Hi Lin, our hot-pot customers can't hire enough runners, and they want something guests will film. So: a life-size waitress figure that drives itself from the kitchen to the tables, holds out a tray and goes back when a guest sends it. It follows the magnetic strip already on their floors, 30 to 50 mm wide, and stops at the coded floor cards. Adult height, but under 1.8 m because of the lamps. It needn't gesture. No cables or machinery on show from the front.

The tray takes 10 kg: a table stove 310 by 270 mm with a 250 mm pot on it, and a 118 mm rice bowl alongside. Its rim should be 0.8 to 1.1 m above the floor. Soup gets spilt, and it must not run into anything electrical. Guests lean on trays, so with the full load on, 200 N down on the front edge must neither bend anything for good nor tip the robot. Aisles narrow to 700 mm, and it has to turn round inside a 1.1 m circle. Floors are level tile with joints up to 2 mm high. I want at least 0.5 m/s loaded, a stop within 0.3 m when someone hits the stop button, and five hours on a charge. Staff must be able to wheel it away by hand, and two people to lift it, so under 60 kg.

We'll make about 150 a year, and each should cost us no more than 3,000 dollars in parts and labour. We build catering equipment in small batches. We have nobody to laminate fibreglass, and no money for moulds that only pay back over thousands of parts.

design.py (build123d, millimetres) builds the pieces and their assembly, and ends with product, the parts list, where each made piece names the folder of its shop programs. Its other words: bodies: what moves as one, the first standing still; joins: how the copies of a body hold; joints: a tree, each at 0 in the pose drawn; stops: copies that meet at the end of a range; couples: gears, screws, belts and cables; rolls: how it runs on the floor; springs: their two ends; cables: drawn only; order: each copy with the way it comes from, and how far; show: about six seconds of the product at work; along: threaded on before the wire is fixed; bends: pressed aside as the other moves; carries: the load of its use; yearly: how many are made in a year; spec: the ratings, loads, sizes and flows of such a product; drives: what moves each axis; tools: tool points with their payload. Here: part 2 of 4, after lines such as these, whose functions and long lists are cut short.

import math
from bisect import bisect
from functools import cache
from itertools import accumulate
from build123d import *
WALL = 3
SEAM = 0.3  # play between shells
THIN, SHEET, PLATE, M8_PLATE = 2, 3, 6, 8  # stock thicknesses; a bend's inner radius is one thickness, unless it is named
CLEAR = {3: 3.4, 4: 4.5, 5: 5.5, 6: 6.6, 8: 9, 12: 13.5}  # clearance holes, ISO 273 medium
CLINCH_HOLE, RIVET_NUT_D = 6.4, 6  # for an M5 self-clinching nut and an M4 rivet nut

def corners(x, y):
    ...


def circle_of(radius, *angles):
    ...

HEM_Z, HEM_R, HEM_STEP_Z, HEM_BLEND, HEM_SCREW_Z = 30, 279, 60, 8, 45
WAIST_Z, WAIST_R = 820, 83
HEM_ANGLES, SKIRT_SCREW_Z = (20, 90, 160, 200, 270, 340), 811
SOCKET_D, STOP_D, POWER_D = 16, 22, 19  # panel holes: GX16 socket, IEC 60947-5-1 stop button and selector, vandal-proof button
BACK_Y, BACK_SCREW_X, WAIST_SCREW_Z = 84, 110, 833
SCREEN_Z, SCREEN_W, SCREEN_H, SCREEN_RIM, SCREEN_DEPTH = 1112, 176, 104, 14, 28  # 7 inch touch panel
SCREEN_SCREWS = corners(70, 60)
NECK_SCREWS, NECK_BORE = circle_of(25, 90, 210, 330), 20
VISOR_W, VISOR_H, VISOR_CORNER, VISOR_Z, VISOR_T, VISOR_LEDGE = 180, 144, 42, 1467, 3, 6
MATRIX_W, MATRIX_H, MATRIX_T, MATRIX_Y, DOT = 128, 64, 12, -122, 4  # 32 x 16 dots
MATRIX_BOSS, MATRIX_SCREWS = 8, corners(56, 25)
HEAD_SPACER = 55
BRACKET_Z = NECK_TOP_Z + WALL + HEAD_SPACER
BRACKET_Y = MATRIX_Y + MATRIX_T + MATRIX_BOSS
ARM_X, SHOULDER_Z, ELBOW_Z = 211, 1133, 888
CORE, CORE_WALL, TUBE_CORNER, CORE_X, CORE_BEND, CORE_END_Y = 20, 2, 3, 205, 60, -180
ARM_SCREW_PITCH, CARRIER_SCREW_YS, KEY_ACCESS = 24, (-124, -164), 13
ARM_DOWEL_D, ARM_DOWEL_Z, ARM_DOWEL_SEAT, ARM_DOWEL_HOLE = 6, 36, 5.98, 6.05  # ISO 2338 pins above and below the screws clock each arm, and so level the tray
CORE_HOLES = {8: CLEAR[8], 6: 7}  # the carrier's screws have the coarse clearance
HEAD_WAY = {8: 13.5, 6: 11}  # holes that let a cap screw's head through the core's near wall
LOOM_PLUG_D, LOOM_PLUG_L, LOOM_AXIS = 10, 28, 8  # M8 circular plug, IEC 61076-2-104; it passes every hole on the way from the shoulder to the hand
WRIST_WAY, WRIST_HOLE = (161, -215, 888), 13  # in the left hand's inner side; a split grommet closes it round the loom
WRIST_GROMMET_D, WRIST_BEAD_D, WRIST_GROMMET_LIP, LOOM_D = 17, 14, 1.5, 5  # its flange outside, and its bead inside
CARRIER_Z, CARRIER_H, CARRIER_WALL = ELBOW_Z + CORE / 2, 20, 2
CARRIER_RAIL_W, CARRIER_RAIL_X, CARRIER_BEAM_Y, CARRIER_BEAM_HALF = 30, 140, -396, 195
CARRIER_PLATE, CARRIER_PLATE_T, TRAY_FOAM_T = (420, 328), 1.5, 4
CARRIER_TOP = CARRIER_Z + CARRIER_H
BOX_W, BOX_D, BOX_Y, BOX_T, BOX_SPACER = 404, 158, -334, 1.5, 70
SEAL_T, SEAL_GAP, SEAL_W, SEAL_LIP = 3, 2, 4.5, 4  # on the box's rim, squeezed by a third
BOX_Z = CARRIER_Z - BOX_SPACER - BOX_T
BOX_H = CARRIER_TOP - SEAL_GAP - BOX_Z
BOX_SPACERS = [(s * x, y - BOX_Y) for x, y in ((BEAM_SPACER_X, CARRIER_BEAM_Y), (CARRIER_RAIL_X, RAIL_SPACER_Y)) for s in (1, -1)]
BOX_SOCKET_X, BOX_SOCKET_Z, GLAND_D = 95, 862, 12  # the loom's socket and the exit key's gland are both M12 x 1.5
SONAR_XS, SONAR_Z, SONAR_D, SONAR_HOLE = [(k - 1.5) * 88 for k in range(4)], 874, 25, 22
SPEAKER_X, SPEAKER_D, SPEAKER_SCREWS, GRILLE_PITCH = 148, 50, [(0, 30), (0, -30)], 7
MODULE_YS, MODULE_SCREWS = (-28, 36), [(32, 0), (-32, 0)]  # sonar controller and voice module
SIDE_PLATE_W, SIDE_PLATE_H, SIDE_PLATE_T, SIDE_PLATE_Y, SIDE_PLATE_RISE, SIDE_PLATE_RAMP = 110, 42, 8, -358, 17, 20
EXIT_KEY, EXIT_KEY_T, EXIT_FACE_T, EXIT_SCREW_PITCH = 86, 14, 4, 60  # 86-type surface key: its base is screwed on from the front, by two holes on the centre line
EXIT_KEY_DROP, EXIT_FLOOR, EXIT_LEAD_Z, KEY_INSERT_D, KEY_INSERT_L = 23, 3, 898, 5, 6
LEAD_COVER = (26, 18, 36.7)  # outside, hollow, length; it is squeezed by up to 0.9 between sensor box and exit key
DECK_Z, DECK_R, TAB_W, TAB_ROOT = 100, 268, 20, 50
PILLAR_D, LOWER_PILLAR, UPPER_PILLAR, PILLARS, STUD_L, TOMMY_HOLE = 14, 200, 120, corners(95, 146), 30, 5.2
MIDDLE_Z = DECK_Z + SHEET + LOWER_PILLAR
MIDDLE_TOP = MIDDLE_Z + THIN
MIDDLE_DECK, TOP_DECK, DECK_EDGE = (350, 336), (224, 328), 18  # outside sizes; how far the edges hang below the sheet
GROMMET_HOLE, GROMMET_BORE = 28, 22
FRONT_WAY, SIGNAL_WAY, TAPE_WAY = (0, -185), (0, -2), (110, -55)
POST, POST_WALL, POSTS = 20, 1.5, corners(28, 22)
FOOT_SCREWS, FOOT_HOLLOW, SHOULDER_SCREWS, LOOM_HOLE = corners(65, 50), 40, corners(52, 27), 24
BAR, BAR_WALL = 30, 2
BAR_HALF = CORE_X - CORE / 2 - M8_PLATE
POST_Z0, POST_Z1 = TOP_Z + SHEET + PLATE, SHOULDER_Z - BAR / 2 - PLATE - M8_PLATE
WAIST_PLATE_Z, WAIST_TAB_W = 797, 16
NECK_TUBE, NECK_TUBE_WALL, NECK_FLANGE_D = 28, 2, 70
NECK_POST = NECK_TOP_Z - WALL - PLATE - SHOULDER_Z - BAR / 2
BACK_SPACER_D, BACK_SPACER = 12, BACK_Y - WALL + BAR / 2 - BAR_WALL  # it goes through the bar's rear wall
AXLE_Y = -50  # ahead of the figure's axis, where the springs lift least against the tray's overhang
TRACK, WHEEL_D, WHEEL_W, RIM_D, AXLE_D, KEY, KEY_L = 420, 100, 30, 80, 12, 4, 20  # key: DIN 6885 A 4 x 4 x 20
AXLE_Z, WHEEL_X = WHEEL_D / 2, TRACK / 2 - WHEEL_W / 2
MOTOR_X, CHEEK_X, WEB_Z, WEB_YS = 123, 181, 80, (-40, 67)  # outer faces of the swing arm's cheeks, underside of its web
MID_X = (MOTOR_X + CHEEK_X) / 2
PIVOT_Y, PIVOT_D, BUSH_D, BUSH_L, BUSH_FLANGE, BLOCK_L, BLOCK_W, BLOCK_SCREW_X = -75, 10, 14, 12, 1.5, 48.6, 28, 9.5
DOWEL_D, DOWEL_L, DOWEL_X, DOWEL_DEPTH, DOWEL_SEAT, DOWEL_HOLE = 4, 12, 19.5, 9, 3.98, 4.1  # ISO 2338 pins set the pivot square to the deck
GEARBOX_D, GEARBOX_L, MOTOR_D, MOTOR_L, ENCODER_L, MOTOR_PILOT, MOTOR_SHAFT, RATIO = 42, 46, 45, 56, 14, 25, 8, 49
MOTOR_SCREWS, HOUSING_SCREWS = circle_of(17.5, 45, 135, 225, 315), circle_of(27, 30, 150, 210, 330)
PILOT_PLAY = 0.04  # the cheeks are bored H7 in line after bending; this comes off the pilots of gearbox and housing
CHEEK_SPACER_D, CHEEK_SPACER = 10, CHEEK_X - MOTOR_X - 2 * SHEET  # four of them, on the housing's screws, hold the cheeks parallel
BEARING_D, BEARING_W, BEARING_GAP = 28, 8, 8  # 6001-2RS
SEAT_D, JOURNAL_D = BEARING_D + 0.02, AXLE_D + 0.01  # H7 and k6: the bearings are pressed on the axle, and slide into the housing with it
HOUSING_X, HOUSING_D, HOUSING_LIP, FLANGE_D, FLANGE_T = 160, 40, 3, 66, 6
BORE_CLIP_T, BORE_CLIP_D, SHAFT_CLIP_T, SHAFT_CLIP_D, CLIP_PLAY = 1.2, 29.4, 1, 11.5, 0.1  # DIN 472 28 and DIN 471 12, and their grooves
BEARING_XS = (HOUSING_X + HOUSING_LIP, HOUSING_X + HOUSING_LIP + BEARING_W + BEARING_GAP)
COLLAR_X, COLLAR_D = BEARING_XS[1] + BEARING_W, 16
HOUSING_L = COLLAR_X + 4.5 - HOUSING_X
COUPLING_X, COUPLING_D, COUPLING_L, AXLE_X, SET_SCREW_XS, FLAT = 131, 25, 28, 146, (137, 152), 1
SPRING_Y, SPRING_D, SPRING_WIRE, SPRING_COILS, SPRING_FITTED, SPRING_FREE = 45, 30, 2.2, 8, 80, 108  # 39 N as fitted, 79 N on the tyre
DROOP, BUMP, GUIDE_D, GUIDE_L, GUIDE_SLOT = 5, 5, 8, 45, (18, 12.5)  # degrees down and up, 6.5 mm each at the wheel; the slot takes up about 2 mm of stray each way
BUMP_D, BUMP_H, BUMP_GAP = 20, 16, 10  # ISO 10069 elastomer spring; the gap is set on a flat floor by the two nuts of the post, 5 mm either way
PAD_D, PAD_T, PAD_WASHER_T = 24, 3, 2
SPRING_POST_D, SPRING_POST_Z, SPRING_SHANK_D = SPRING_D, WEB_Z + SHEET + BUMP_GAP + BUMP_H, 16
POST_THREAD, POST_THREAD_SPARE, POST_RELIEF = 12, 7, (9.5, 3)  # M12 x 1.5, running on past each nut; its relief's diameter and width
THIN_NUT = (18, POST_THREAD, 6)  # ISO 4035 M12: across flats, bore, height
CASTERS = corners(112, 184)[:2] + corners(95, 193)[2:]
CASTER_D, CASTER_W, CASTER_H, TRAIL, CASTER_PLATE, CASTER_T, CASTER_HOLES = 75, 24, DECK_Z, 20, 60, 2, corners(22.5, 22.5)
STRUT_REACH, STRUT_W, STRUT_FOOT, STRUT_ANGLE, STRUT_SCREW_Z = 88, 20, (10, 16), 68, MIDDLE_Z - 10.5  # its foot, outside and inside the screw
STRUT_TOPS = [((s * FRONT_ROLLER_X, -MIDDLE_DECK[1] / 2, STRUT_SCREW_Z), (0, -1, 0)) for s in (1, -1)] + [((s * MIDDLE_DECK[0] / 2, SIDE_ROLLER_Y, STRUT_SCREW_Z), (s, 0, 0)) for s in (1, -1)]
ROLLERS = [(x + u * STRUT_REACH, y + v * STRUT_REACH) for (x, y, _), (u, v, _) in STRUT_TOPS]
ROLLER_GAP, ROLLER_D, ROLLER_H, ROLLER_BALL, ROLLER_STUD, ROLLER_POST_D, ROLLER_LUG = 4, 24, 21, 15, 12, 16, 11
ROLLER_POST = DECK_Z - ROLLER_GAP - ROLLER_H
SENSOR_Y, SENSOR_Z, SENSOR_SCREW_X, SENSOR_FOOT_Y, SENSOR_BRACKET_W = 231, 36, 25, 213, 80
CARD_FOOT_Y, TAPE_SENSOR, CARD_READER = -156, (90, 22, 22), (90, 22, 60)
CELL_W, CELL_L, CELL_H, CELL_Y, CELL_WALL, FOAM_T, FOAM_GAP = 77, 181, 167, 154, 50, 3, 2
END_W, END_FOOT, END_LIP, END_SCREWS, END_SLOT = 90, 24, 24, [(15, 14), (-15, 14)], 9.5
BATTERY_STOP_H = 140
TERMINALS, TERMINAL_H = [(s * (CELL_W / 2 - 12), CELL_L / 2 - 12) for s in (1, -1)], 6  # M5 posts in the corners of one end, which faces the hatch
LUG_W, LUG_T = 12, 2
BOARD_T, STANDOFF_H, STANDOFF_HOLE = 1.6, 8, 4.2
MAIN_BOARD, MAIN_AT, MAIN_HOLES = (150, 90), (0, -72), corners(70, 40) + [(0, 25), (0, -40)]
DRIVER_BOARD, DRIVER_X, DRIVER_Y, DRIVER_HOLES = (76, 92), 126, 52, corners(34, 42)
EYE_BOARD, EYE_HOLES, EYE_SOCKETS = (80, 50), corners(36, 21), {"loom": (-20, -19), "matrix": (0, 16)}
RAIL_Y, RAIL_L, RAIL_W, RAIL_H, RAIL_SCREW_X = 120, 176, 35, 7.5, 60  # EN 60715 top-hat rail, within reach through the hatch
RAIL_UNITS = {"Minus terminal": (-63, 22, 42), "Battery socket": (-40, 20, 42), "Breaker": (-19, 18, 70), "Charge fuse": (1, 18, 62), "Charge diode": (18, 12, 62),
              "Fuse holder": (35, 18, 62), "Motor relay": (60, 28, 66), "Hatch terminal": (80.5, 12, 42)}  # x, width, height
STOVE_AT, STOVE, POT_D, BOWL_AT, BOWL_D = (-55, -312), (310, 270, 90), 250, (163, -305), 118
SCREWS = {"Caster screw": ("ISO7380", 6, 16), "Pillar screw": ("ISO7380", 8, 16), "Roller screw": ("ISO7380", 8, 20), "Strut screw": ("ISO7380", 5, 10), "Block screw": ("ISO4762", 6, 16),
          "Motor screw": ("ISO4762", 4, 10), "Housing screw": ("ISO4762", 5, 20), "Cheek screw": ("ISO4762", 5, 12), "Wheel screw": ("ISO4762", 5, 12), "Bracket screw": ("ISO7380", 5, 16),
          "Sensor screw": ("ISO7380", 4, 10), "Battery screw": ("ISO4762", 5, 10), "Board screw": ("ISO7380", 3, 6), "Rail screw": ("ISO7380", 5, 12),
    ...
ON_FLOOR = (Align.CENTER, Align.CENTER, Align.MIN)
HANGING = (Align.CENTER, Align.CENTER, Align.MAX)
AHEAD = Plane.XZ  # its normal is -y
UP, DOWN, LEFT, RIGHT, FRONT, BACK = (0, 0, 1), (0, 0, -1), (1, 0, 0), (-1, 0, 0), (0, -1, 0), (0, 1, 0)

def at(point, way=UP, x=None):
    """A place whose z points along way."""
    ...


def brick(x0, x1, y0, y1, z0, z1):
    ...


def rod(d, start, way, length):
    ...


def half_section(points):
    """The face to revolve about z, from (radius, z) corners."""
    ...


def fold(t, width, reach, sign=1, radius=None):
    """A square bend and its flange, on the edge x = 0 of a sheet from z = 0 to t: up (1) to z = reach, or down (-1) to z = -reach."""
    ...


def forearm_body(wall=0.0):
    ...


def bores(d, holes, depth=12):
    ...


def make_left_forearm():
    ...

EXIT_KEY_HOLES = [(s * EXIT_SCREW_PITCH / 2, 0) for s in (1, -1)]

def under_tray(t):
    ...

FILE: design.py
def make_carrier_plate():
    """It stands out past the box all round, so that drips fall clear of the seal."""
    return under_tray(CARRIER_PLATE_T)


def make_tray_foam():
    """Closed-cell foam, adhesive on both sides; it holds the tray, damps it, and lets it grow when warm"""
    return under_tray(TRAY_FOAM_T)


def make_lead_cover():
    """Sponge, open at the back; it hides the exit key's lead and gland from the front. Drawn unsqueezed"""
    size, hollow, length = LEAD_COVER
    with BuildPart() as cover:
        with BuildSketch(Plane.YZ):
            RectangleRounded(size, size, 3)
            with Locations((hollow / 2, 0)):
                SlotCenterToCenter(hollow, hollow, mode=Mode.SUBTRACT)
        extrude(amount=length)
    return cover.part


BOX_WAYS = [((BOX_SOCKET_X, BOX_D / 2, BOX_SOCKET_Z - BOX_Z), BACK), ((BOX_W / 2, SIDE_PLATE_Y - BOX_Y, EXIT_LEAD_Z - BOX_Z), LEFT)]  # for the loom's socket and the exit key's gland


def rail_notches(play):
    """In the box's rear wall, round the carrier's rails."""
    with BuildSketch(AHEAD.offset(-BOX_D / 2)) as notches:
        with Locations([(s * CARRIER_RAIL_X, CARRIER_TOP - BOX_Z) for s in (1, -1)]):
            RectangleRounded(CARRIER_RAIL_W + 2 * play, 2 * (CARRIER_H + play), TUBE_CORNER + play)
    return notches.sketch


def make_sensor_box():
    t = BOX_T
    with BuildPart() as box:
        with BuildSketch():
            Rectangle(BOX_W - 4 * t, BOX_D - 4 * t)
            with Locations(BOX_SPACERS):
                Circle(CLEAR[4] / 2, mode=Mode.SUBTRACT)
            with Locations([(x, y + dy) for dy in MODULE_YS for x, y in MODULE_SCREWS]):
                Circle(CLEAR[3] / 2, mode=Mode.SUBTRACT)
            with Locations((SPEAKER_X, 0), (-SPEAKER_X, 0)):  # speaker grilles
                with Locations(SPEAKER_SCREWS):
                    Circle(CLEAR[3] / 2, mode=Mode.SUBTRACT)
                with Locations([(0, 0)] + circle_of(GRILLE_PITCH, *range(0, 360, 60)) + circle_of(2 * GRILLE_PITCH, *range(0, 360, 30))):
                    Circle(CLEAR[3] / 2, mode=Mode.SUBTRACT)
        extrude(amount=t)
        for turn, span, length, closed in ((0, BOX_W, BOX_D, t + SEAM), (180, BOX_W, BOX_D, t + SEAM), (90, BOX_D, BOX_W, 0), (270, BOX_D, BOX_W, 0)):
            add(Rot(0, 0, turn) * Pos(span / 2 - 2 * t, 0) * fold(t, length - 4 * t, BOX_H))
            add(Rot(0, 0, turn) * brick(span / 2 - t, span / 2, closed - length / 2, length / 2 - closed, 2.5 * t, BOX_H))
        add(bores(SONAR_HOLE, [((x, -BOX_D / 2, SONAR_Z - BOX_Z), FRONT) for x in SONAR_XS]), mode=Mode.SUBTRACT)
        add(bores(GLAND_D + 0.2, BOX_WAYS, 6), mode=Mode.SUBTRACT)
        extrude(rail_notches(SEAL_GAP), amount=t, mode=Mode.SUBTRACT)
    return box.part


# ======================================================================== chassis and frame
def drilled(*groups):
    """Circles for a sketch, from (diameter, places) pairs."""
    return [Pos(x, y) * Face(Wire.make_circle(d / 2)) for d, spots in groups for x, y in spots]


def both_drives(x, y):
    """A place on the left drive unit, from its axle, and the same on the right one."""
    return [(x, AXLE_Y + y), (-x, AXLE_Y + y)]


BATTERY_SCREWS = [(x, CELL_Y + s * (CELL_L / 2 + y)) for s in (1, -1) for x, y in END_SCREWS]
BLOCK_SCREWS, BLOCK_DOWELS = (both_drives(MID_X + x, PIVOT_Y) + both_drives(MID_X - x, PIVOT_Y) for x in (BLOCK_SCREW_X, DOWEL_X))
DRIVE_WAY = (0, AXLE_Y)
CASTER_SCREWS = [(x + u, y + v) for x, y in CASTERS for u, v in CASTER_HOLES]
BOARD_SCREWS = [(MAIN_AT[0] + x, MAIN_AT[1] + y) for x, y in MAIN_HOLES] + [(s * DRIVER_X + x, DRIVER_Y + y) for s in (1, -1) for x, y in DRIVER_HOLES]
BRACKET_SCREWS = [(s * SENSOR_SCREW_X, y) for y in (CARD_FOOT_Y, -SENSOR_FOOT_Y) for s in (1, -1)]
RAIL_SCREWS = [(RAIL_SCREW_X, RAIL_Y), (-RAIL_SCREW_X, RAIL_Y)]
HEM_TAB_R = HEM_R - WALL - SEAM


def hem_tab():
    """Carries the skirt; it widens toward its root, where a kick bends it most."""
    screw_z = HEM_SCREW_Z - DECK_Z
    side = ((TAB_ROOT / 2, -2 * SHEET), (TAB_W / 2, screw_z + 12), (TAB_W / 2, screw_z - 10))
    with BuildPart() as tab:
        add(fold(SHEET, TAB_ROOT, 2 * SHEET, -1))
        with BuildSketch(Plane.YZ.offset(SHEET)) as outline:
            Polygon(*[(s * y, z) for s in (-1, 1) for y, z in side[::-s]], align=None)
            fillet(outline.vertices().group_by(Axis.Y)[0], 4)
            with Locations((0, screw_z)):
                Circle(CLINCH_HOLE / 2, mode=Mode.SUBTRACT)
        extrude(amount=SHEET, dir=LEFT)
    return tab.part


def make_bottom_deck():
    tab = hem_tab()
    with BuildPart() as deck:
        with BuildSketch():
            Circle(DECK_R)
            with Locations([Rot(0, 0, angle) for angle in HEM_ANGLES]):
                Rectangle(HEM_TAB_R - 2 * SHEET, TAB_ROOT, align=(Align.MIN, Align.CENTER))
            with Locations(ROLLERS):
                Circle(ROLLER_LUG)
            with Locations(both_drives(TRACK / 2, 0)):  # wheel slots
                RectangleRounded(WHEEL_W + 8, 66, 8, mode=Mode.SUBTRACT)
            with Locations((0, -108)):  # keeps the steel away from the card reader
                RectangleRounded(150, 60, 20, mode=Mode.SUBTRACT)
            with Locations((68, -15), (-68, -15)):  # hand holes
                RectangleRounded(76, 80, 20, mode=Mode.SUBTRACT)
            with Locations((176, 79), (-176, 79)):  # save weight
                RectangleRounded(104, 98, 20, mode=Mode.SUBTRACT)
            with Locations(corners(195, 200)[2:]):
                Circle(55, mode=Mode.SUBTRACT)
            with Locations((0, CELL_Y - 15)):
                RectangleRounded(120, 120, 20, mode=Mode.SUBTRACT)
            add(drilled((CLEAR[6], CASTER_SCREWS + BLOCK_SCREWS), (DOWEL_HOLE, BLOCK_DOWELS), (CLEAR[8], PILLARS + ROLLERS), (CLINCH_HOLE, BATTERY_SCREWS), (CLEAR[5], BRACKET_SCREWS),
                        (SPRING_D + 8, both_drives(MID_X, SPRING_Y)), (GROMMET_HOLE, [DRIVE_WAY, FRONT_WAY])), mode=Mode.SUBTRACT)
        extrude(amount=SHEET)
        with Locations([Rot(0, 0, angle) * Pos(HEM_TAB_R - 2 * SHEET, 0) for angle in HEM_ANGLES]):
            add(tab)
    return deck.part


def make_middle_deck():
    t, (width, length) = THIN, (v - 4 * THIN for v in MIDDLE_DECK)
    with BuildPart() as deck:
        with BuildSketch():
            Rectangle(width, length)
            with Locations([(MAIN_AT[0] + s * 36, MAIN_AT[1]) for s in (1, -1)] + [(s * DRIVER_X, DRIVER_Y) for s in (1, -1)]):  # air for the boards
                RectangleRounded(52, 60, 10, mode=Mode.SUBTRACT)
            with Locations((0, DRIVER_Y + 4)):  # save weight
                RectangleRounded(140, 64, 10, mode=Mode.SUBTRACT)
            with Locations((130, -105), (-130, -105)):
                RectangleRounded(52, 48, 10, mode=Mode.SUBTRACT)
            add(drilled((CLEAR[8], PILLARS), (CLEAR[POST_THREAD], both_drives(MID_X, SPRING_Y)), (STANDOFF_HOLE, BOARD_SCREWS), (CLEAR[5], RAIL_SCREWS), (GROMMET_HOLE, [SIGNAL_WAY, TAPE_WAY])), mode=Mode.SUBTRACT)
        extrude(amount=t)
        for start, span, along in ((0, width, length), (90, length, width)):
            with PolarLocations(span / 2, 2, start):
                add(fold(t, along, DECK_EDGE, -1))
        add(bores(CLINCH_HOLE, [((x, y, z - MIDDLE_Z), way) for (x, y, z), way in STRUT_TOPS], 6), mode=Mode.SUBTRACT)
    return deck.part


def make_top_deck():
    """A channel: its edges carry the figure's moment from the foot plate to the pillars."""
    width, length = TOP_DECK[0] - 4 * SHEET, TOP_DECK[1]
    with BuildPart() as deck:
        with BuildSketch():
            Rectangle(width, length)
            with Locations((0, 120), (0, -120)):  # save weight
                RectangleRounded(130, 56, 20, mode=Mode.SUBTRACT)
            add(drilled((CLEAR[8], PILLARS + FOOT_SCREWS), (GROMMET_HOLE, [(0, 0)])), mode=Mode.SUBTRACT)
        extrude(amount=SHEET)
        with PolarLocations(width / 2, 2):
            add(fold(SHEET, length, DECK_EDGE, -1))
    return deck.part


TAP_DEPTH = {5: 14, 6: 15, 8: 18}  # of thread in the ends of turned pieces
TAP_DRILL = {3: 2.5, 4: 3.3, 5: 4.2, 6: 5, 8: 6.8}
RUN_OUT = 4  # drilled beyond the thread


def tapped_end(d, point, way):
    """A blind thread into an end face."""
    return [rod(d, point, way, TAP_DEPTH[d]), rod(TAP_DRILL[d], point, way, TAP_DEPTH[d] + RUN_OUT)]


def pillar(d, length, thread):
    with BuildPart() as post:
        Cylinder(d / 2, length, align=ON_FLOOR)
        chamfer(post.edges().filter_by(GeomType.CIRCLE), 0.5)
        add(tapped_end(thread, (0, 0, 0), UP) + tapped_end(thread, (0, 0, length), DOWN), mode=Mode.SUBTRACT)
    return post.part


def make_lower_pillar():
    return pillar(PILLAR_D, LOWER_PILLAR, 8)


def make_upper_pillar():
    """A tommy bar in its cross hole tightens it on the stud."""
    with BuildPart() as post:
        add(pillar(PILLAR_D, UPPER_PILLAR, 8))
        with Locations(at((0, 0, UPPER_PILLAR / 2), LEFT)):
            Hole(TOMMY_HOLE / 2)
    return post.part


def make_back_spacer():
    return pillar(BACK_SPACER_D, BACK_SPACER, 5)


def make_roller_post():
    return pillar(ROLLER_POST_D, ROLLER_POST, 8)


def make_roller_strut():
    """About the roller's screw, on the bottom deck; it leans inward along +x."""
    t, (toe, heel), slope = SHEET, STRUT_FOOT, math.radians(STRUT_ANGLE)
    knee, screw_z = (STRUT_REACH - heel) * math.tan(slope), STRUT_SCREW_Z - DECK_Z - SHEET
    outside = [(-toe, 0), (heel, 0), (STRUT_REACH, knee), (STRUT_REACH, screw_z + toe)]
    inside = [(-toe, t), (heel - t * math.tan(slope / 2), t), (STRUT_REACH - t, knee + t * math.tan(math.pi / 4 - slope / 2)), (STRUT_REACH - t, screw_z + toe)]
    with BuildPart() as strut:
        with BuildSketch(Plane.XZ):
            with BuildLine():
                FilletPolyline(outside, radius=2 * t)
                FilletPolyline(inside, radius=t)
                for end in (0, -1):
                    Line(outside[end], inside[end])
            make_face()
        extrude(amount=STRUT_W / 2, both=True)
        add(bores(CLEAR[8], [((0, 0, t), UP)]) + bores(CLEAR[5], [((STRUT_REACH, 0, screw_z), LEFT)]), mode=Mode.SUBTRACT)
    return strut.part


def square_tube(size, wall):
    with BuildSketch() as tube:
        RectangleRounded(size, size, TUBE_CORNER)
        RectangleRounded(size - 2 * wall, size - 2 * wall, TUBE_CORNER - wall, mode=Mode.SUBTRACT)
    return tube.sketch


def make_body_post():
    with BuildPart() as post:
        extrude(square_tube(POST, POST_WALL), amount=POST_Z1 - POST_Z0)
    return post.part


def frame_plate(screws, d, t=PLATE):
    with BuildPart() as plate:
        with BuildSketch():
            RectangleRounded(*(2 * (v + 13) for v in screws[0]), 13)
            add(drilled((d, screws), (LOOM_HOLE, [(0, 0)])), mode=Mode.SUBTRACT)
        extrude(amount=t)
    return plate.part


def make_foot_plate():
    """Its edges are hollowed between the screws, to save weight."""
    x, y = FOOT_SCREWS[0]
    with BuildPart() as plate:
        add(frame_plate(FOOT_SCREWS, CLEAR[8]))
        with Locations((x + FOOT_HOLLOW - 10, 0), (10 - x - FOOT_HOLLOW, 0), (0, y + FOOT_HOLLOW - 8), (0, 8 - y - FOOT_HOLLOW)):
            Hole(FOOT_HOLLOW)
    return plate.part


def make_top_plate():
    return frame_plate(SHOULDER_SCREWS, 8, M8_PLATE)


def make_shoulder_plate():
    return frame_plate(SHOULDER_SCREWS, CLEAR[8])


WAIST_TAB_Y = WAIST_R - WALL - 0.5


def make_waist_plate():
    """Steadies the top of the skirt; its two tabs take the waist screws of skirt and torso."""
    tab = WAIST_TAB_Y - 2 * SHEET
    with BuildPart() as plate:
        with BuildSketch():
            Circle(WAIST_R - WALL)
            Rectangle(2 * WAIST_R, 2 * (tab - SHEET), mode=Mode.INTERSECT)
            Rectangle(WAIST_TAB_W, 2 * tab)
            with Locations(POSTS):
                RectangleRounded(POST + SEAM, POST + SEAM, TUBE_CORNER, mode=Mode.SUBTRACT)
            Circle(GROMMET_HOLE / 2, mode=Mode.SUBTRACT)
        extrude(amount=SHEET)
        with PolarLocations(tab, 2, 90):
            add(fold(SHEET, WAIST_TAB_W, WAIST_SCREW_Z - WAIST_PLATE_Z + 9))
        add([rod(CLINCH_HOLE, (0, -WAIST_R, z - WAIST_PLATE_Z), BACK, 2 * WAIST_R) for z in (SKIRT_SCREW_Z, WAIST_SCREW_Z)], mode=Mode.SUBTRACT)
    return plate.part


SPACER_HOLES = [(CLEAR[5], FRONT), (BACK_SPACER_D + 0.2, BACK)]


def make_shoulder_bar():
    with BuildPart() as bar:
        extrude(Plane.YZ * square_tube(BAR, BAR_WALL), amount=BAR_HALF, both=True)
        add([rod(NECK_BORE, (0, 0, -BAR), UP, 2 * BAR)] + [rod(d, (s * BACK_SCREW_X, 0, 0), way, BAR) for s in (1, -1) for d, way in SPACER_HOLES], mode=Mode.SUBTRACT)
    return bar.part


def make_end_plate():
    with BuildPart() as plate:
        with BuildSketch():
            RectangleRounded(BAR + 8, 2 * ARM_DOWEL_Z + 16, 14)
            with GridLocations(1, ARM_SCREW_PITCH, 1, 3):
                Circle(4, mode=Mode.SUBTRACT)
            with GridLocations(1, 2 * ARM_DOWEL_Z, 1, 2):
                Circle(ARM_DOWEL_SEAT / 2, mode=Mode.SUBTRACT)
        extrude(amount=M8_PLATE)
    return plate.part


def make_neck_post():
    with BuildPart() as post:
        with BuildSketch():
            Circle(NECK_TUBE / 2)
            Circle(NECK_TUBE / 2 - NECK_TUBE_WALL, mode=Mode.SUBTRACT)
        extrude(amount=NECK_POST)
    return post.part


def make_neck_flange():
    with BuildPart() as flange:
        with BuildSketch():
            Circle(NECK_FLANGE_D / 2)
            add(drilled((5, NECK_SCREWS), (NECK_BORE, [(0, 0)])), mode=Mode.SUBTRACT)
        extrude(amount=PLATE)
    return flange.part


CORE_TOP = SHOULDER_Z - ELBOW_Z + ARM_DOWEL_Z + 8
CORE_DOWEL_HOLES = [((-CORE / 2, 0, SHOULDER_Z - ELBOW_Z + s * ARM_DOWEL_Z), RIGHT) for s in (1, -1)]
CORE_SHOULDER_HOLES = [((CORE / 2, 0, SHOULDER_Z - ELBOW_Z + k * ARM_SCREW_PITCH), LEFT) for k in (-1, 0, 1)]
CORE_CARRIER_HOLES = [((0, y, -CORE / 2), DOWN) for y in CARRIER_SCREW_YS]


def make_left_arm_core():
    """About the elbow's centre."""
    with BuildPart() as core:
        with BuildLine(Plane.YZ):
            FilletPolyline((0, CORE_TOP), (0, 0), (CORE_END_Y, 0), radius=CORE_BEND)
        sweep(Plane.XY.offset(CORE_TOP) * square_tube(CORE, CORE_WALL))
        for d, holes in ((8, CORE_SHOULDER_HOLES), (6, CORE_CARRIER_HOLES)):
            add(bores(CORE_HOLES[d], holes, 2 * CORE) + bores(HEAD_WAY[d], holes), mode=Mode.SUBTRACT)
        add(bores(ARM_DOWEL_HOLE, CORE_DOWEL_HOLES), mode=Mode.SUBTRACT)
    return core.part


def make_right_arm_core():
    with BuildPart() as core:
        add(make_left_arm_core().mirror(Plane.YZ))
    return core.part


def make_head_bracket():
    t, high = THIN, VISOR_Z - BRACKET_Z
    foot = NECK_FLANGE_D
    with BuildPart() as bracket:
        with BuildSketch() as outline:
            with Locations((0, BRACKET_Y + 2 * t)):
                Rectangle(foot, foot / 2 - BRACKET_Y - 2 * t, align=(Align.CENTER, Align.MIN))
            fillet(outline.vertices().group_by(Axis.Y)[-1], 10)
            add(drilled((CLEAR[5], NECK_SCREWS), (NECK_BORE, [(0, 0)])), mode=Mode.SUBTRACT)
        extrude(amount=t)
        add(Pos(0, BRACKET_Y + 2 * t) * Rot(0, 0, -90) * fold(t, foot, high))
        with BuildSketch(AHEAD.offset(-BRACKET_Y)), Locations((0, high)):
            RectangleRounded(MATRIX_W + 4, MATRIX_H + 8, 5)
        extrude(amount=-t)
        with BuildSketch(AHEAD.offset(-BRACKET_Y)):
            add([Pos(0, high) * hole for hole in drilled((CLEAR[3], MATRIX_SCREWS), (STANDOFF_HOLE, EYE_HOLES))])
            with Locations((50, high)):  # way for the ribbon
                SlotOverall(28, 9, rotation=90)
        extrude(amount=-t, mode=Mode.SUBTRACT)
    return bracket.part


def make_sensor_bracket():
    """Aluminium, so that it leaves the tape's field alone; its flange looks toward +y, and its top is at z = SHEET."""
    t, edge = SHEET, SENSOR_Y - 2 * SHEET
    with BuildPart() as bracket:
        with BuildSketch():
            with Locations((0, edge)):
                Rectangle(SENSOR_BRACKET_W, 2 * (edge - SENSOR_FOOT_Y) - 2, align=(Align.CENTER, Align.MAX))
            add(drilled((CLEAR[5], [(s * SENSOR_SCREW_X, SENSOR_FOOT_Y) for s in (1, -1)])), mode=Mode.SUBTRACT)
        extrude(amount=t)
        add(Pos(0, edge) * Rot(0, 0, 90) * fold(t, SENSOR_BRACKET_W, DECK_Z - t - SENSOR_Z + 10, -1))
        add(bores(CLEAR[4], [((s * SENSOR_SCREW_X, SENSOR_Y, SENSOR_Z - DECK_Z + t), BACK) for s in (1, -1)]), mode=Mode.SUBTRACT)
    return bracket.part


def make_battery_tray():
    t, half = THIN, CELL_W + FOAM_GAP - THIN
    with BuildPart() as tray:
        with BuildSketch():
            Rectangle(2 * half, CELL_L)
            RectangleRounded(END_W, CELL_L + 2 * END_FOOT, 5)
            add(drilled((CLEAR[5], [(x, y - CELL_Y) for x, y in BATTERY_SCREWS])), mode=Mode.SUBTRACT)
        extrude(amount=t)
        with PolarLocations(half, 2):
            add(fold(t, CELL_L, CELL_WALL))
    return tray.part


def battery_angle(height):
    """Set against the blocks in its slots. The blocks end at y = 0."""
    t = THIN
    with BuildPart() as angle:
        with BuildSketch():
            with Locations((0, 2 * t)):
                Rectangle(END_W, END_FOOT - 2 * t, align=(Align.CENTER, Align.MIN))
            with Locations(END_SCREWS):
                SlotOverall(END_SLOT, CLEAR[5], rotation=90, mode=Mode.SUBTRACT)
        extrude(amount=t)
        add(Pos(0, 2 * t) * Rot(0, 0, -90) * fold(t, END_W, height))
    return angle.part


def make_battery_end():
    """Its lip holds down the blocks' front end, which has no posts."""
    t, top = THIN, CELL_H + FOAM_GAP
    with BuildPart() as end:
        add(battery_angle(top - t))
        add(at((0, t, top - t), FRONT, UP) * fold(t, END_W, END_LIP + t))
    return end.part


def make_battery_stop():
    """Keeps the blocks under the lip, and ends well below their posts; it comes off through the hatch."""
    return battery_angle(BATTERY_STOP_H)


def make_battery_pad():
    """Squeezed by about a third, over the blocks' front end and beside them; it takes up their tolerance."""
    with BuildPart() as pad:
        Box(END_W, END_LIP - 2 * THIN, FOAM_T, align=ON_FLOOR)
    return pad.part


# ======================================================================== drive unit
PIVOT_HOLES = (PIVOT_D + 0.1, 8.4)  # for the bolt's shoulder and for its thread


def make_swing_arm():
    """Its web lies on z = 0, over the axle, midway between the cheeks."""
    t, half, low, (front, back) = SHEET, (CHEEK_X - MOTOR_X) / 2, AXLE_Z - WEB_Z, WEB_YS
    with BuildPart() as arm:
        with BuildSketch():
            with Locations((0, (front + back) / 2)):
                Rectangle(2 * half - 4 * t, back - front)
            with Locations((0, SPRING_Y)):
                SlotOverall(*GUIDE_SLOT, rotation=90, mode=Mode.SUBTRACT)
        extrude(amount=t)
        for side, holes in ((1, [(HOUSING_D, [(0, 0)]), (CLEAR[5], HOUSING_SCREWS), (PIVOT_HOLES[0], [(PIVOT_Y, 0)])]),
                            (-1, [(MOTOR_PILOT, [(0, 0)]), (CLEAR[4], MOTOR_SCREWS), (CLEAR[5], HOUSING_SCREWS), (PIVOT_HOLES[1], [(PIVOT_Y, 0)])])):
            add(Pos(side * (half - 2 * t), (front + back) / 2) * Rot(0, 0, 90 - 90 * side) * fold(t, back - front, 2 * t, -1))
            with BuildSketch(Plane.YZ.offset(side * (half - t))) as cheek:
                Polygon((front, -2 * t), (PIVOT_Y - 12, low + 13), (PIVOT_Y - 12, low - 13), (-30, low - 27), (30, low - 27), (back, low + 4), (back, -2 * t), align=None)
                fillet(cheek.vertices().filter_by(lambda v: v.Y < -2 * t - 1), 10)
                add([Pos(0, low) * hole for hole in drilled(*holes)], mode=Mode.SUBTRACT)
            extrude(amount=t, dir=(side, 0, 0))
    return arm.part


def make_right_swing_arm():
    with BuildPart() as arm:
        add(make_swing_arm().mirror(Plane.YZ))
    return arm.part


def make_cheek_spacer():
    return pillar(CHEEK_SPACER_D, CHEEK_SPACER, 5)


BLOCK_H = DECK_Z - AXLE_Z


def make_pivot_block():
    """About the pivot's axis."""
    with BuildPart() as block:
        with Locations((0, 0, BLOCK_H)):
            Box(BLOCK_L, BLOCK_W, BLOCK_H + BLOCK_W / 2, align=HANGING)
        with Locations(at((0, 0, 0), LEFT)):
            Hole(BUSH_D / 2)
        chamfer(block.edges().filter_by(GeomType.CIRCLE), 0.5)
        for side in (1, -1):
            add(tapped_end(6, (side * BLOCK_SCREW_X, 0, BLOCK_H), DOWN), mode=Mode.SUBTRACT)
            add([rod(d, (side * DOWEL_X, 0, BLOCK_H), DOWN, depth) for d, depth in ((DOWEL_SEAT, DOWEL_DEPTH), (DOWEL_D - 0.2, DOWEL_DEPTH + 0.5))], mode=Mode.SUBTRACT)
    return block.part


FLANGE_Z, BORE_CLIP_Z, HOUSING_PILOT = CHEEK_X - HOUSING_X, COLLAR_X - HOUSING_X, HOUSING_D - PILOT_PLAY

HOUSING_LINE = [(BEARING_D / 2 - 2, 0), (HOUSING_PILOT / 2 - 0.5, 0), (HOUSING_PILOT / 2, 0.5), (HOUSING_PILOT / 2, FLANGE_Z), (FLANGE_D / 2, FLANGE_Z),
                (FLANGE_D / 2, FLANGE_Z + FLANGE_T), (HOUSING_D / 2, FLANGE_Z + FLANGE_T), (HOUSING_D / 2, HOUSING_L), (BEARING_D / 2 + 0.5, HOUSING_L),
                (SEAT_D / 2, HOUSING_L - 0.5), (SEAT_D / 2, BORE_CLIP_Z + BORE_CLIP_T + CLIP_PLAY), (BORE_CLIP_D / 2, BORE_CLIP_Z + BORE_CLIP_T + CLIP_PLAY), (BORE_CLIP_D / 2, BORE_CLIP_Z),
                (SEAT_D / 2, BORE_CLIP_Z), (SEAT_D / 2, HOUSING_LIP), (BEARING_D / 2 - 2, HOUSING_LIP)]


def make_bearing_housing():
    with BuildPart() as housing:
        revolve(half_section(HOUSING_LINE), Axis.Z)
        with Locations(HOUSING_SCREWS):
            Hole(CLEAR[5] / 2)
    return housing.part


SPACER_D, SPACER_BORE = COLLAR_D, AXLE_D + 0.1


def ring(outside, bore, height):
    with BuildPart() as part:
        Cylinder(outside / 2, height, align=ON_FLOOR)
        Hole(bore / 2)
    return part.part


def make_bearing_spacer():
    """Lies between the inner rings, so that they are pressed home one on the other."""
    return ring(SPACER_D, SPACER_BORE, BEARING_GAP)


AXLE_L, SHAFT_CLIP_Z = WHEEL_X + WHEEL_W - 0.5 - AXLE_X, BEARING_XS[0] - AXLE_X
AXLE_LINE = [(0, 0), (AXLE_D / 2 - 0.5, 0), (AXLE_D / 2, 0.5), (AXLE_D / 2, SHAFT_CLIP_Z - SHAFT_CLIP_T - CLIP_PLAY), (SHAFT_CLIP_D / 2, SHAFT_CLIP_Z - SHAFT_CLIP_T - CLIP_PLAY),
             (SHAFT_CLIP_D / 2, SHAFT_CLIP_Z), (JOURNAL_D / 2, SHAFT_CLIP_Z), (JOURNAL_D / 2, COLLAR_X - AXLE_X), (COLLAR_D / 2, COLLAR_X - AXLE_X), (COLLAR_D / 2, WHEEL_X - AXLE_X),
             (AXLE_D / 2 - 0.015, WHEEL_X - AXLE_X), (AXLE_D / 2 - 0.015, AXLE_L - 0.5), (AXLE_D / 2 - 0.5, AXLE_L), (0, AXLE_L)]
KEY_Z, KEY_DEPTH, AXLE_FLAT = TRACK / 2 - AXLE_X - 2, 2.5, 11


def make_axle():
    """Flat and keyway look along +x."""
    with BuildPart() as axle:
        revolve(half_section(AXLE_LINE), Axis.Z)
        add(brick(AXLE_D / 2 - FLAT, AXLE_D, -AXLE_D, AXLE_D, 0, AXLE_FLAT), mode=Mode.SUBTRACT)
        with BuildSketch(Plane.YZ.offset(AXLE_D / 2 - KEY_DEPTH)), Locations((0, KEY_Z)):
            SlotOverall(KEY_L, KEY, rotation=90)
        extrude(amount=KEY, mode=Mode.SUBTRACT)
        add(tapped_end(5, (0, 0, AXLE_L), DOWN), mode=Mode.SUBTRACT)
    return axle.part


SPRING_SEAT_Z, SPRING_GUIDE_D = SPRING_FITTED - BUMP_GAP - BUMP_H, SPRING_D - 2 * SPRING_WIRE - 1
POST_THREAD_Z, SPRING_POST_L = MIDDLE_Z - THIN_NUT[2] - POST_THREAD_SPARE - SPRING_POST_Z, MIDDLE_TOP + THIN_NUT[2] + POST_THREAD_SPARE - SPRING_POST_Z
SPRING_NOSE_LINE = [(BUMP_D / 2 - 0.5, 0), (BUMP_D / 2, 0.5), (BUMP_D / 2, SPRING_SEAT_Z - 24), (SPRING_GUIDE_D / 2, SPRING_SEAT_Z - 20), (SPRING_GUIDE_D / 2, SPRING_SEAT_Z),
                    (SPRING_POST_D / 2, SPRING_SEAT_Z)]
SPRING_SHANK_LINE = [(POST_THREAD / 2 - 1, SPRING_POST_L), (POST_THREAD / 2, SPRING_POST_L - 1), (POST_THREAD / 2, POST_THREAD_Z - POST_RELIEF[1]), (SPRING_SHANK_D / 2, POST_THREAD_Z - POST_RELIEF[1]),
                     (SPRING_SHANK_D / 2, SPRING_SEAT_Z + 10), (SPRING_POST_D / 2, SPRING_SEAT_Z + 3)]


def make_spring_post():
    """Hangs between two nuts in the middle deck, seats and guides the spring; its tip carries the bump stop."""
    with BuildPart() as post:
        revolve(half_section([(0, 0), *SPRING_NOSE_LINE, *SPRING_SHANK_LINE[::-1], (0, SPRING_POST_L)]), Axis.Z)
        add(Pos(0, 0, POST_THREAD_Z - POST_RELIEF[1]) * ring(SPRING_SHANK_D, *POST_RELIEF), mode=Mode.SUBTRACT)
        add(tapped_end(6, (0, 0, 0), UP), mode=Mode.SUBTRACT)
    return post.part


def make_drive_spring():
    """Its coils are drawn as a plain sleeve"""
    return ring(SPRING_D, SPRING_D - 2 * SPRING_WIRE, SPRING_FITTED)


def make_stop_pad():
    return ring(PAD_D, GUIDE_D - 0.4, PAD_T)


# ======================================================================== circuit boards
def bare_board(size, holes):
    with BuildPart() as board:
        with BuildSketch():
            RectangleRounded(*size, 3)
            add(drilled((3.2, holes)), mode=Mode.SUBTRACT)
        extrude(amount=BOARD_T)
    return board.part


def make_main_board():
    return bare_board(MAIN_BOARD, MAIN_HOLES)


def make_driver_board():
    return bare_board(DRIVER_BOARD, DRIVER_HOLES)


def make_eye_board():
    return bare_board(EYE_BOARD, EYE_HOLES)


# ======================================================================== bought parts
@cache
def standard_screw(kind, d, length):
    head, high = {"ISO4762": {4: (7, 4), 5: (8.5, 5), 6: (10, 6), 8: (13, 8)},
                  "ISO7380": {3: (5.7, 1.65), 4: (7.6, 2.2), 5: (9.5, 2.75), 6: (10.5, 3.3), 8: (14, 4.4)}}[kind][d]
    top = {"ISO4762": [(d / 2, 0), (head / 2, 0), (head / 2, 0.9 * high), (0.45 * head, high), (0, high)],
           "ISO7380": [(d / 2, 0), (head / 2, 0), (head / 2, 0.15 * high), (0.4 * head, 0.65 * high), (0.24 * head, high), (0, high)]}[kind]
    with BuildPart() as screw:
        revolve(half_section([(0, -length), (0.4 * d, -length), (d / 2, 0.1 * d - length), *top]), Axis.Z)
        with BuildSketch(Plane.XY.offset(top[-1][1])):
            RegularPolygon((0.38 if kind == "ISO4762" else 0.31) * d, 6, major_radius=False)
        extrude(amount=-0.55 * high, mode=Mode.SUBTRACT)
    return screw.part


def screw(name):
    return standard_screw(*SCREWS[name])


def turned(*points):
    with BuildPart() as part:
        revolve(half_section(points), Axis.Z)
    return part.part


def hexagon(across, bore, height):
    with BuildPart() as part:
        with BuildSketch():
            RegularPolygon(across / 2, 6, major_radius=False)
            Circle(bore / 2, mode=Mode.SUBTRACT)
        extrude(amount=height)
    return part.part


@cache
def lock_nut(d):
    """ISO 7040."""
    across, high, collar, whole = {5: (8, 4.7, 7, 6.2), 6: (10, 5.2, 9, 7), 8: (13, 6.8, 11.5, 9.2)}[d]
    with BuildPart() as nut:
        add([hexagon(across, d, high), ring(collar, d, whole)])
    return nut.part


def make_clinch_nut():
    return turned((2.5, -0.9), (CLINCH_HOLE / 2, -0.9), (CLINCH_HOLE / 2, 0), (4.35, 0), (4.35, 2), (2.5, 2))


def shoulder_screw(d, length, thread, thread_l, head, high):
    """ISO 7379; the head bears on z = 0."""
    with BuildPart() as bolt:
        add(turned((0, -length - thread_l), (thread / 2, -length - thread_l), (thread / 2, -length), (d / 2 - 0.02, -length), (d / 2 - 0.02, 0), (head / 2, 0), (head / 2, high), (0, high)))
        with BuildSketch(Plane.XY.offset(high)):
            RegularPolygon(d / 4, 6, major_radius=False)
        extrude(amount=-high / 2, mode=Mode.SUBTRACT)
    return bolt.part


def make_pivot_bush():
    outside = BUSH_D + 0.04  # s7, in a reamed H7 seat
    return turned((PIVOT_D / 2 + 0.01, -BUSH_L), (outside / 2, -BUSH_L), (outside / 2, 0), (BUSH_D / 2 + 2, 0), (BUSH_D / 2 + 2, BUSH_FLANGE), (PIVOT_D / 2 + 0.01, BUSH_FLANGE))


def circlip(outside, bore, t):
    with BuildPart() as clip:
        add(ring(outside, bore, t))
        add(brick(0, outside, -1.5, 1.5, 0, t), mode=Mode.SUBTRACT)
    return clip.part


def dowel(d):
    r, lead = d / 2, d / 10
    return turned((0, 0), (r - lead, 0), (r, lead), (r, DOWEL_L - lead), (r - lead, DOWEL_L), (0, DOWEL_L))


# The gearmotor's parts lie along z, with the mounting face at z = 0 and the shaft toward +z.
MOTOR_END = -GEARBOX_L - MOTOR_L


def make_gearbox():
    pilot = (MOTOR_PILOT - PILOT_PLAY) / 2
    with BuildPart() as case:
        add(turned((MOTOR_SHAFT / 2 + 0.03, 2), (pilot, 2), (pilot, 0), (GEARBOX_D / 2, 0), (GEARBOX_D / 2, -GEARBOX_L), (17, -GEARBOX_L), (17, -12), (MOTOR_SHAFT / 2 + 0.03, -12)))
        with Locations(MOTOR_SCREWS):
            Hole(2, 9)
    return case.part


def make_gearbox_shaft():
    """The planet carrier with its D-shaft; the planets are left undrawn."""
    with BuildPart() as shaft:
        add(turned((0, 20), (MOTOR_SHAFT / 2, 20), (MOTOR_SHAFT / 2, -12.1), (16, -12.1), (16, 1 - GEARBOX_L), (5.5, 1 - GEARBOX_L), (5.5, -32), (0, -32)))
        add(brick(MOTOR_SHAFT / 2 - FLAT, MOTOR_SHAFT, -MOTOR_SHAFT, MOTOR_SHAFT, 6, 20), mode=Mode.SUBTRACT)
    return shaft.part


def make_motor():
    z0, z1, r = MOTOR_END, -GEARBOX_L, MOTOR_D / 2
    return turned((2.03, z1), (r, z1), (r, z0 + 2), (r - 2, z0), (2.03, z0), (2.03, z0 + 6), (15, z0 + 6), (15, z1 - 5), (2.03, z1 - 5))


def make_motor_rotor():
    """Sun gear, armature, commutator and the encoder's magnet wheel."""
    z0, z1 = MOTOR_END, -GEARBOX_L
    return turned((0, z1 + 12), (5, z1 + 12), (5, z1 + 2), (2, z1 + 2), (2, z1 - 5.1), (14.5, z1 - 5.1), (14.5, z0 + 16), (6, z0 + 16), (6, z0 + 6.1),
                  (2, z0 + 6.1), (2, z0 - 3), (10, z0 - 3), (10, z0 - 7), (0, z0 - 7))


def make_encoder():
    z0 = MOTOR_END
    return turned((0, z0 - ENCODER_L), (18, z0 - ENCODER_L), (18, z0), (13, z0), (13, z0 - 10), (0, z0 - 10))


def make_coupling():
    """Its two hubs and the spider are drawn as one"""
    with BuildPart() as coupling:
        step = AXLE_X - COUPLING_X - 1
        add(turned((MOTOR_SHAFT / 2 + 0.01, 0), (COUPLING_D / 2, 0), (COUPLING_D / 2, COUPLING_L), (AXLE_D / 2 + 0.01, COUPLING_L), (AXLE_D / 2 + 0.01, step), (MOTOR_SHAFT / 2 + 0.01, step)))
        add([rod(4, (0, 0, x - COUPLING_X), LEFT, COUPLING_D) for x in SET_SCREW_XS], mode=Mode.SUBTRACT)
    return coupling.part


def make_wheel_hub():
    with BuildPart() as hub:
        add(turned((AXLE_D / 2, 0), (14, 0), (14, 11), (RIM_D / 2 - 4, 11), (RIM_D / 2 - 4, 0), (RIM_D / 2, 0), (RIM_D / 2, WHEEL_W), (RIM_D / 2 - 4, WHEEL_W),
                   (RIM_D / 2 - 4, WHEEL_W - 11), (14, WHEEL_W - 11), (14, WHEEL_W), (AXLE_D / 2, WHEEL_W)))
        add(brick(0, AXLE_D / 2 + 1.8, -KEY / 2, KEY / 2, 0, WHEEL_W), mode=Mode.SUBTRACT)
        with PolarLocations(25, 6):
            Hole(7)
    return hub.part


def tyre(outside, bore, width):
    with BuildPart() as tread:
        add(ring(outside, bore, width))
        fillet(tread.edges().filter_by(GeomType.CIRCLE).group_by(SortBy.RADIUS)[-1], 5)
    return tread.part


def make_axle_key():
    with BuildPart() as key:
        with BuildSketch(Plane.YZ.offset(AXLE_D / 2 - KEY_DEPTH)), Locations((0, KEY_Z)):
            SlotOverall(KEY_L, KEY, rotation=90)
        extrude(amount=KEY)
    return key.part


# The caster's parts have their origin on the floor under the kingpin.
CROWN_Z, CASTER_AXLE_D = CASTER_H - 9, 6


def make_caster_plate():
    with BuildPart() as plate:
        with BuildSketch(Plane.XY.offset(CASTER_H)):
            RectangleRounded(CASTER_PLATE, CASTER_PLATE, 6)
            add(drilled((CLEAR[6], CASTER_HOLES)), mode=Mode.SUBTRACT)
        extrude(amount=-CASTER_T)
        add(turned((0, CASTER_H - 1), (22, CASTER_H - 1), (20, CROWN_Z + 0.05), (5, CROWN_Z + 0.05), (5, CROWN_Z - 6.05), (9, CROWN_Z - 6.05), (9, CROWN_Z - 8.5), (0, CROWN_Z - 8.5)))
    return plate.part


def make_caster_fork():
    gap = CASTER_W / 2 + 1.5
    with BuildPart() as fork:
        add(Pos(0, 0, CROWN_Z - 6) * ring(44, 10.1, 6))
        for side in (1, -1):
            with BuildSketch(Plane.YZ.offset(side * gap)):
                Polygon((-15, CROWN_Z - 5), (TRAIL - 7, CASTER_D / 2 - 4), (TRAIL + 8, CASTER_D / 2), (TRAIL + 3, CROWN_Z - 16), (15, CROWN_Z - 5), align=None)
                with Locations((TRAIL, CASTER_D / 2)):
                    Circle(9)
            extrude(amount=CASTER_T, dir=(side, 0, 0))
            add(rod(10, (side * (gap - 1.4), TRAIL, CASTER_D / 2), (side, 0, 0), 5))
        add(rod(CASTER_AXLE_D, (-gap, TRAIL, CASTER_D / 2), LEFT, 2 * gap))
    return fork.part


def make_roller():
    """Its stud stands on z = 0; the ball is drawn as one with its cup"""
    r = ROLLER_D / 2
    with BuildPart() as roller:
        add(turned((0, ROLLER_STUD), (4, ROLLER_STUD), (4, 0), (r, 0), (r, 9 - ROLLER_H), (r - 4, 4 - ROLLER_H), (0, 4 - ROLLER_H)))
        with Locations((0, 0, ROLLER_BALL / 2 - ROLLER_H)):
            Sphere(ROLLER_BALL / 2)
    return roller.part


def boxed(size, holes, d, depth, corner=3):
    """A bought unit's case on z = 0, with holes for screws in that face."""
    with BuildPart() as case:
        Box(*size, align=ON_FLOOR)
        fillet(case.edges().filter_by(Axis.Z), corner)
        add([rod(d, (x, y, 0), UP, depth) for x, y in holes], mode=Mode.SUBTRACT)
    return case.part


def make_battery():
    with BuildPart() as block:
        Box(CELL_W - 0.4, CELL_L, CELL_H, align=ON_FLOOR)
        chamfer(block.edges().filter_by(Axis.Z, reverse=True), 2.5)
        add([rod(LUG_W, (x, y, CELL_H), UP, TERMINAL_H) for x, y in TERMINALS])
        add([rod(5, (x, y, CELL_H + TERMINAL_H), DOWN, 10) for x, y in TERMINALS], mode=Mode.SUBTRACT)
    return block.part


def battery_lug(*barrel):
    """A tongue for a post, and ahead of it a crimped barrel or a fuse's case of that width, length and height."""
    with BuildPart() as lug:
        with BuildSketch():
            Circle(LUG_W / 2)
            Rectangle(LUG_W, LUG_W, align=(Align.CENTER, Align.MAX))
            Circle(CLEAR[5] / 2, mode=Mode.SUBTRACT)
        extrude(amount=LUG_T)
        with Locations((0, -LUG_W)):
            Box(*barrel, align=(Align.CENTER, Align.MAX, Align.MIN))
    return lug.part


BATTERY_FUSE, LUG_BARREL, LINK_HALF = (18, 30, 14), (7, 12, 7), CELL_W / 2 - TERMINALS[0][0]


def make_battery_link():
    with BuildPart() as link:
        with BuildSketch():
            SlotCenterToCenter(2 * LINK_HALF, LUG_W)
            add(drilled((CLEAR[5], [(LINK_HALF, 0), (-LINK_HALF, 0)])), mode=Mode.SUBTRACT)
        extrude(amount=LUG_T)
    return link.part


def make_din_rail():
    with BuildPart() as rail:
        with BuildSketch(Plane.YZ):
            Polygon(*[(s * y, z) for s in (1, -1) for y, z in ((13.5, 0), (13.5, RAIL_H - 1), (RAIL_W / 2, RAIL_H - 1), (RAIL_W / 2, RAIL_H), (12.5, RAIL_H), (12.5, 1))[::s]], align=None)
        extrude(amount=RAIL_L / 2, both=True)
        with Locations((RAIL_SCREW_X, 0), (-RAIL_SCREW_X, 0)):
            Hole(CLEAR[5] / 2)
    return rail.part


def rail_unit(name):
    """A DIN 43880 module, hooked under the rail's lips."""
    _, width, height = RAIL_UNITS[name]
    lip = RAIL_W / 2
    side = ((lip + 0.05, RAIL_H), (lip + 0.05, RAIL_H - 1), (lip - 0.6, RAIL_H - 1), (lip + 0.6, 2), (40, 2), (40, height - 16), (22.5, height - 16), (22.5, height))
    with BuildPart() as unit:
        with BuildSketch(Plane.YZ):
            Polygon(*[(s * y, z) for s in (1, -1) for y, z in side[::s]], align=None)
        extrude(amount=width / 2, both=True)
        if name == "Breaker":
            add(brick(-5, 5, 2, 9, height, height + 9))
    return unit.part


def grommet(hole, bore, t):
    r, lip = hole / 2, (hole - bore) / 2
    return turned((bore / 2, -1.5), (r + 0.4 * lip, -1.5), (r + 0.4 * lip, 0), (r, 0), (r, t), (r + lip, t), (r + lip, t + 1.5), (bore / 2, t + 1.5))


def panel_part(d, depth, *head):
    """A button or socket with a threaded barrel; the panel's face is z = 0."""
    return turned((0, -depth), (d / 2 - 1.5, -depth), (d / 2 - 1.5, -12), (d / 2, -12), (d / 2, 0), *head)


def make_freewheel_switch():
    with BuildPart() as switch:
        add(panel_part(STOP_D, 42, (15, 0), (15, 8), (12, 10), (12, 13), (0, 13)))
        with BuildSketch(Plane.XY.offset(13)):
            SlotOverall(24, 7, rotation=90)
        extrude(amount=12)
    return switch.part


def make_touch_screen():
    with BuildPart() as screen:
        add(boxed((SCREEN_W + 2 * SCREEN_RIM, SCREEN_H + 2 * SCREEN_RIM, 6), SCREEN_SCREWS, CLEAR[4], 6, 6))
        Box(SCREEN_W - 2, SCREEN_H - 2, SCREEN_DEPTH, align=HANGING)
        with Locations((0, 0, 6)):
            Box(*SCREEN_GLASS, align=HANGING, mode=Mode.SUBTRACT)
    return screen.part


SCREEN_GLASS = (154, 86, 1)


def make_screen_glass():
    with BuildPart() as glass:
        Box(*SCREEN_GLASS, align=HANGING)
    return glass.part


def make_led_matrix():
    """Its bosses stand on z = 0."""
    with BuildPart() as matrix:
        with Locations((0, 0, MATRIX_BOSS)):
            Box(MATRIX_W, MATRIX_H, MATRIX_T, align=ON_FLOOR)
        with Locations(MATRIX_SCREWS):
            add(ring(8, 3, MATRIX_BOSS))
    return matrix.part


HEART = [(2, 4), (1, 6), (0, 7), (0, 2), (0, 2), (0, 2), (0, 2), (1, 3), (2, 4), (3, 5), (4, 6), (5, 7.5), (6, 7.5), (7, 7.5)]  # lit dots of each row, counted from the eye's side


def make_lit_eye():
    """No part of its own, but the matrix's dots that show one heart"""
    with BuildPart() as eye:
        with BuildSketch():
            for row, (first, last) in enumerate(HEART):
                last = 7.5 if row == 2 else last
                with Locations([(s * DOT * ((first + last) / 2 - 7.5), DOT * (6.5 - row)) for s in (1, -1)]):
                    Rectangle(DOT * (last - first), DOT)
        extrude(amount=0.6)
    return eye.part


def make_sonar_head():
    r = SONAR_HOLE / 2 - 0.05
    return turned((0, -20), (r - 1, -20), (r - 1, -9), (r + 0.5, -BOX_T), (r, -BOX_T), (r, 0), (SONAR_D / 2, 0), (SONAR_D / 2 - 1.5, 2.5), (8, 2.5), (8, 1.5), (0, 1.5))


def make_speaker():
    with BuildPart() as speaker:
        with BuildSketch():
            Circle(SPEAKER_D / 2)
            SlotOverall(SPEAKER_D + 20, 12, rotation=90)
            add(drilled((3, SPEAKER_SCREWS)), mode=Mode.SUBTRACT)
        extrude(amount=5)
        add(turned((0, 5), (SPEAKER_D / 2 - 1, 5), (14, 13), (14, 22), (0, 22)))
        Cone(SPEAKER_D / 2 - 4, 8, 9, align=ON_FLOOR, mode=Mode.SUBTRACT)
    return speaker.part


def make_box_seal():
    """Sponge strip of L section, stuck along the box's rim and round its two notches; drawn unsqueezed"""
    with BuildPart() as seal:
        with BuildSketch(Plane.XY.offset(BOX_H - SEAL_LIP)):
            Rectangle(BOX_W, BOX_D)
            Rectangle(BOX_W - 2 * SEAL_W, BOX_D - 2 * SEAL_W, mode=Mode.SUBTRACT)
        extrude(amount=SEAL_LIP + SEAL_T)
        extrude(rail_notches(SEAL_GAP + SEAL_LIP), amount=SEAL_W)
        extrude(rail_notches(SEAL_GAP - SEAL_T), amount=SEAL_W, mode=Mode.SUBTRACT)
        split(bisect_by=Plane.XY.offset(BOX_H + SEAL_T), keep=Keep.BOTTOM)
        add(make_sensor_box(), mode=Mode.SUBTRACT)
    return seal.part


def make_wrist_grommet():
    """Drawn as it lies on the hand's curved wall"""
    with BuildPart() as eye:
        add(bores(WRIST_GROMMET_D, [(Vector(WRIST_WAY) + Vector(RIGHT), RIGHT)], 18))
        add(forearm_body(WALL / 2), mode=Mode.SUBTRACT)
        add(bores(WRIST_BEAD_D, [(WRIST_WAY, RIGHT)], 15))
        add(Pos(-WRIST_GROMMET_LIP, 0) * forearm_body(), mode=Mode.INTERSECT)
        add([Pos(WRIST_GROMMET_LIP, 0) * forearm_body(WALL), make_left_forearm(), *bores(LOOM_D, [(WRIST_WAY, RIGHT)], 15)], mode=Mode.SUBTRACT)
    return eye.part


def make_box_gland():
    with BuildPart() as gland:
        add(turned((3.25, -8), (GLAND_D / 2, -8), (GLAND_D / 2, 5.5), (8.4, 5.5), (8.4, 16), (GLAND_D / 2, 22), (3.25, 22)))
        add(hexagon(15, GLAND_D, 3.5))
    return gland.part


def make_box_spacer():
    with BuildPart() as spacer:
        add(hexagon(7, 4, BOX_SPACER))
        add(rod(4, (0, 0, 10), UP, BOX_SPACER - 2))
    return spacer.part


def make_loom_socket():
    """Its mouth is at x = 0, and its self-adhesive clip stands on z = 0."""
    with BuildPart() as socket:
        add([rod(LOOM_PLUG_D, (0, 0, LOOM_AXIS), RIGHT, LOOM_PLUG_L), brick(4 - LOOM_PLUG_L, -4, -9, 9, 0, LOOM_AXIS - 3)])
        add(rod(8, (0, 0, LOOM_AXIS), RIGHT, 7), mode=Mode.SUBTRACT)
    return socket.part


def make_loom_plug():
    with BuildPart() as plug:
        add([rod(LOOM_PLUG_D, (0, 0, LOOM_AXIS), LEFT, LOOM_PLUG_L), rod(8, (0, 0, LOOM_AXIS), RIGHT, 6)])
    return plug.part


def make_head_spacer():
    with BuildPart() as spacer:
        add(hexagon(8, 5, HEAD_SPACER))
        add(rod(5, (0, 0, -12), UP, HEAD_SPACER + 2))
    return spacer.part


def make_exit_key():
    """The key's base, which holds its switch and terminals; the face clips on over the screws."""
    with BuildPart() as base:
        add(boxed((EXIT_KEY, EXIT_KEY, EXIT_KEY_T), EXIT_KEY_HOLES, CLEAR[4], EXIT_KEY_T, 5))
        with Locations([(x, y, EXIT_KEY_T) for x, y in EXIT_KEY_HOLES]):
            Hole(5, EXIT_KEY_T - EXIT_FLOOR)
    return base.part


def make_key_face():
    with BuildPart() as face:
        Box(EXIT_KEY, EXIT_KEY, EXIT_FACE_T, align=ON_FLOOR)
        fillet(face.edges().filter_by(Axis.Z), 5)
        chamfer(face.edges().group_by(Axis.Z)[-1], 1.5)
    return face.part


def make_stove():
    """Of the load: a table stove, with a ring for its hot pot."""
    with BuildPart() as stove:
        Box(*STOVE, align=ON_FLOOR)
        fillet(stove.edges().filter_by(Axis.Z), 10)
        chamfer(stove.edges().group_by(Axis.Z)[-1], 5)
        add(Pos(0, 0, STOVE[2]) * ring(180, 160, 8))
    return stove.part


def vessel(d, foot, height, wall):
    return turned((0, 0), (foot / 2, 0), (0.47 * d, 0.45 * height), (d / 2, height), (d / 2 - wall, height), (0.47 * d - wall, 0.45 * height + wall / 2), (foot / 2 - wall / 2, wall), (0, wall))


# ======================================================================== assembly
def copies(name, first, last=None):
    """Name-1 to Name-first, or Name-first to Name-last."""
    return [f"{name}-{k}" for k in (range(first, last + 1) if last else range(1, first + 1))]


SIDES = [Rot(0, 0, 0), Rot(0, 0, 180)]  # left, right
BOARD_Z = MIDDLE_TOP + STANDOFF_H
BOX_FLOOR = BOX_Z + BOX_T
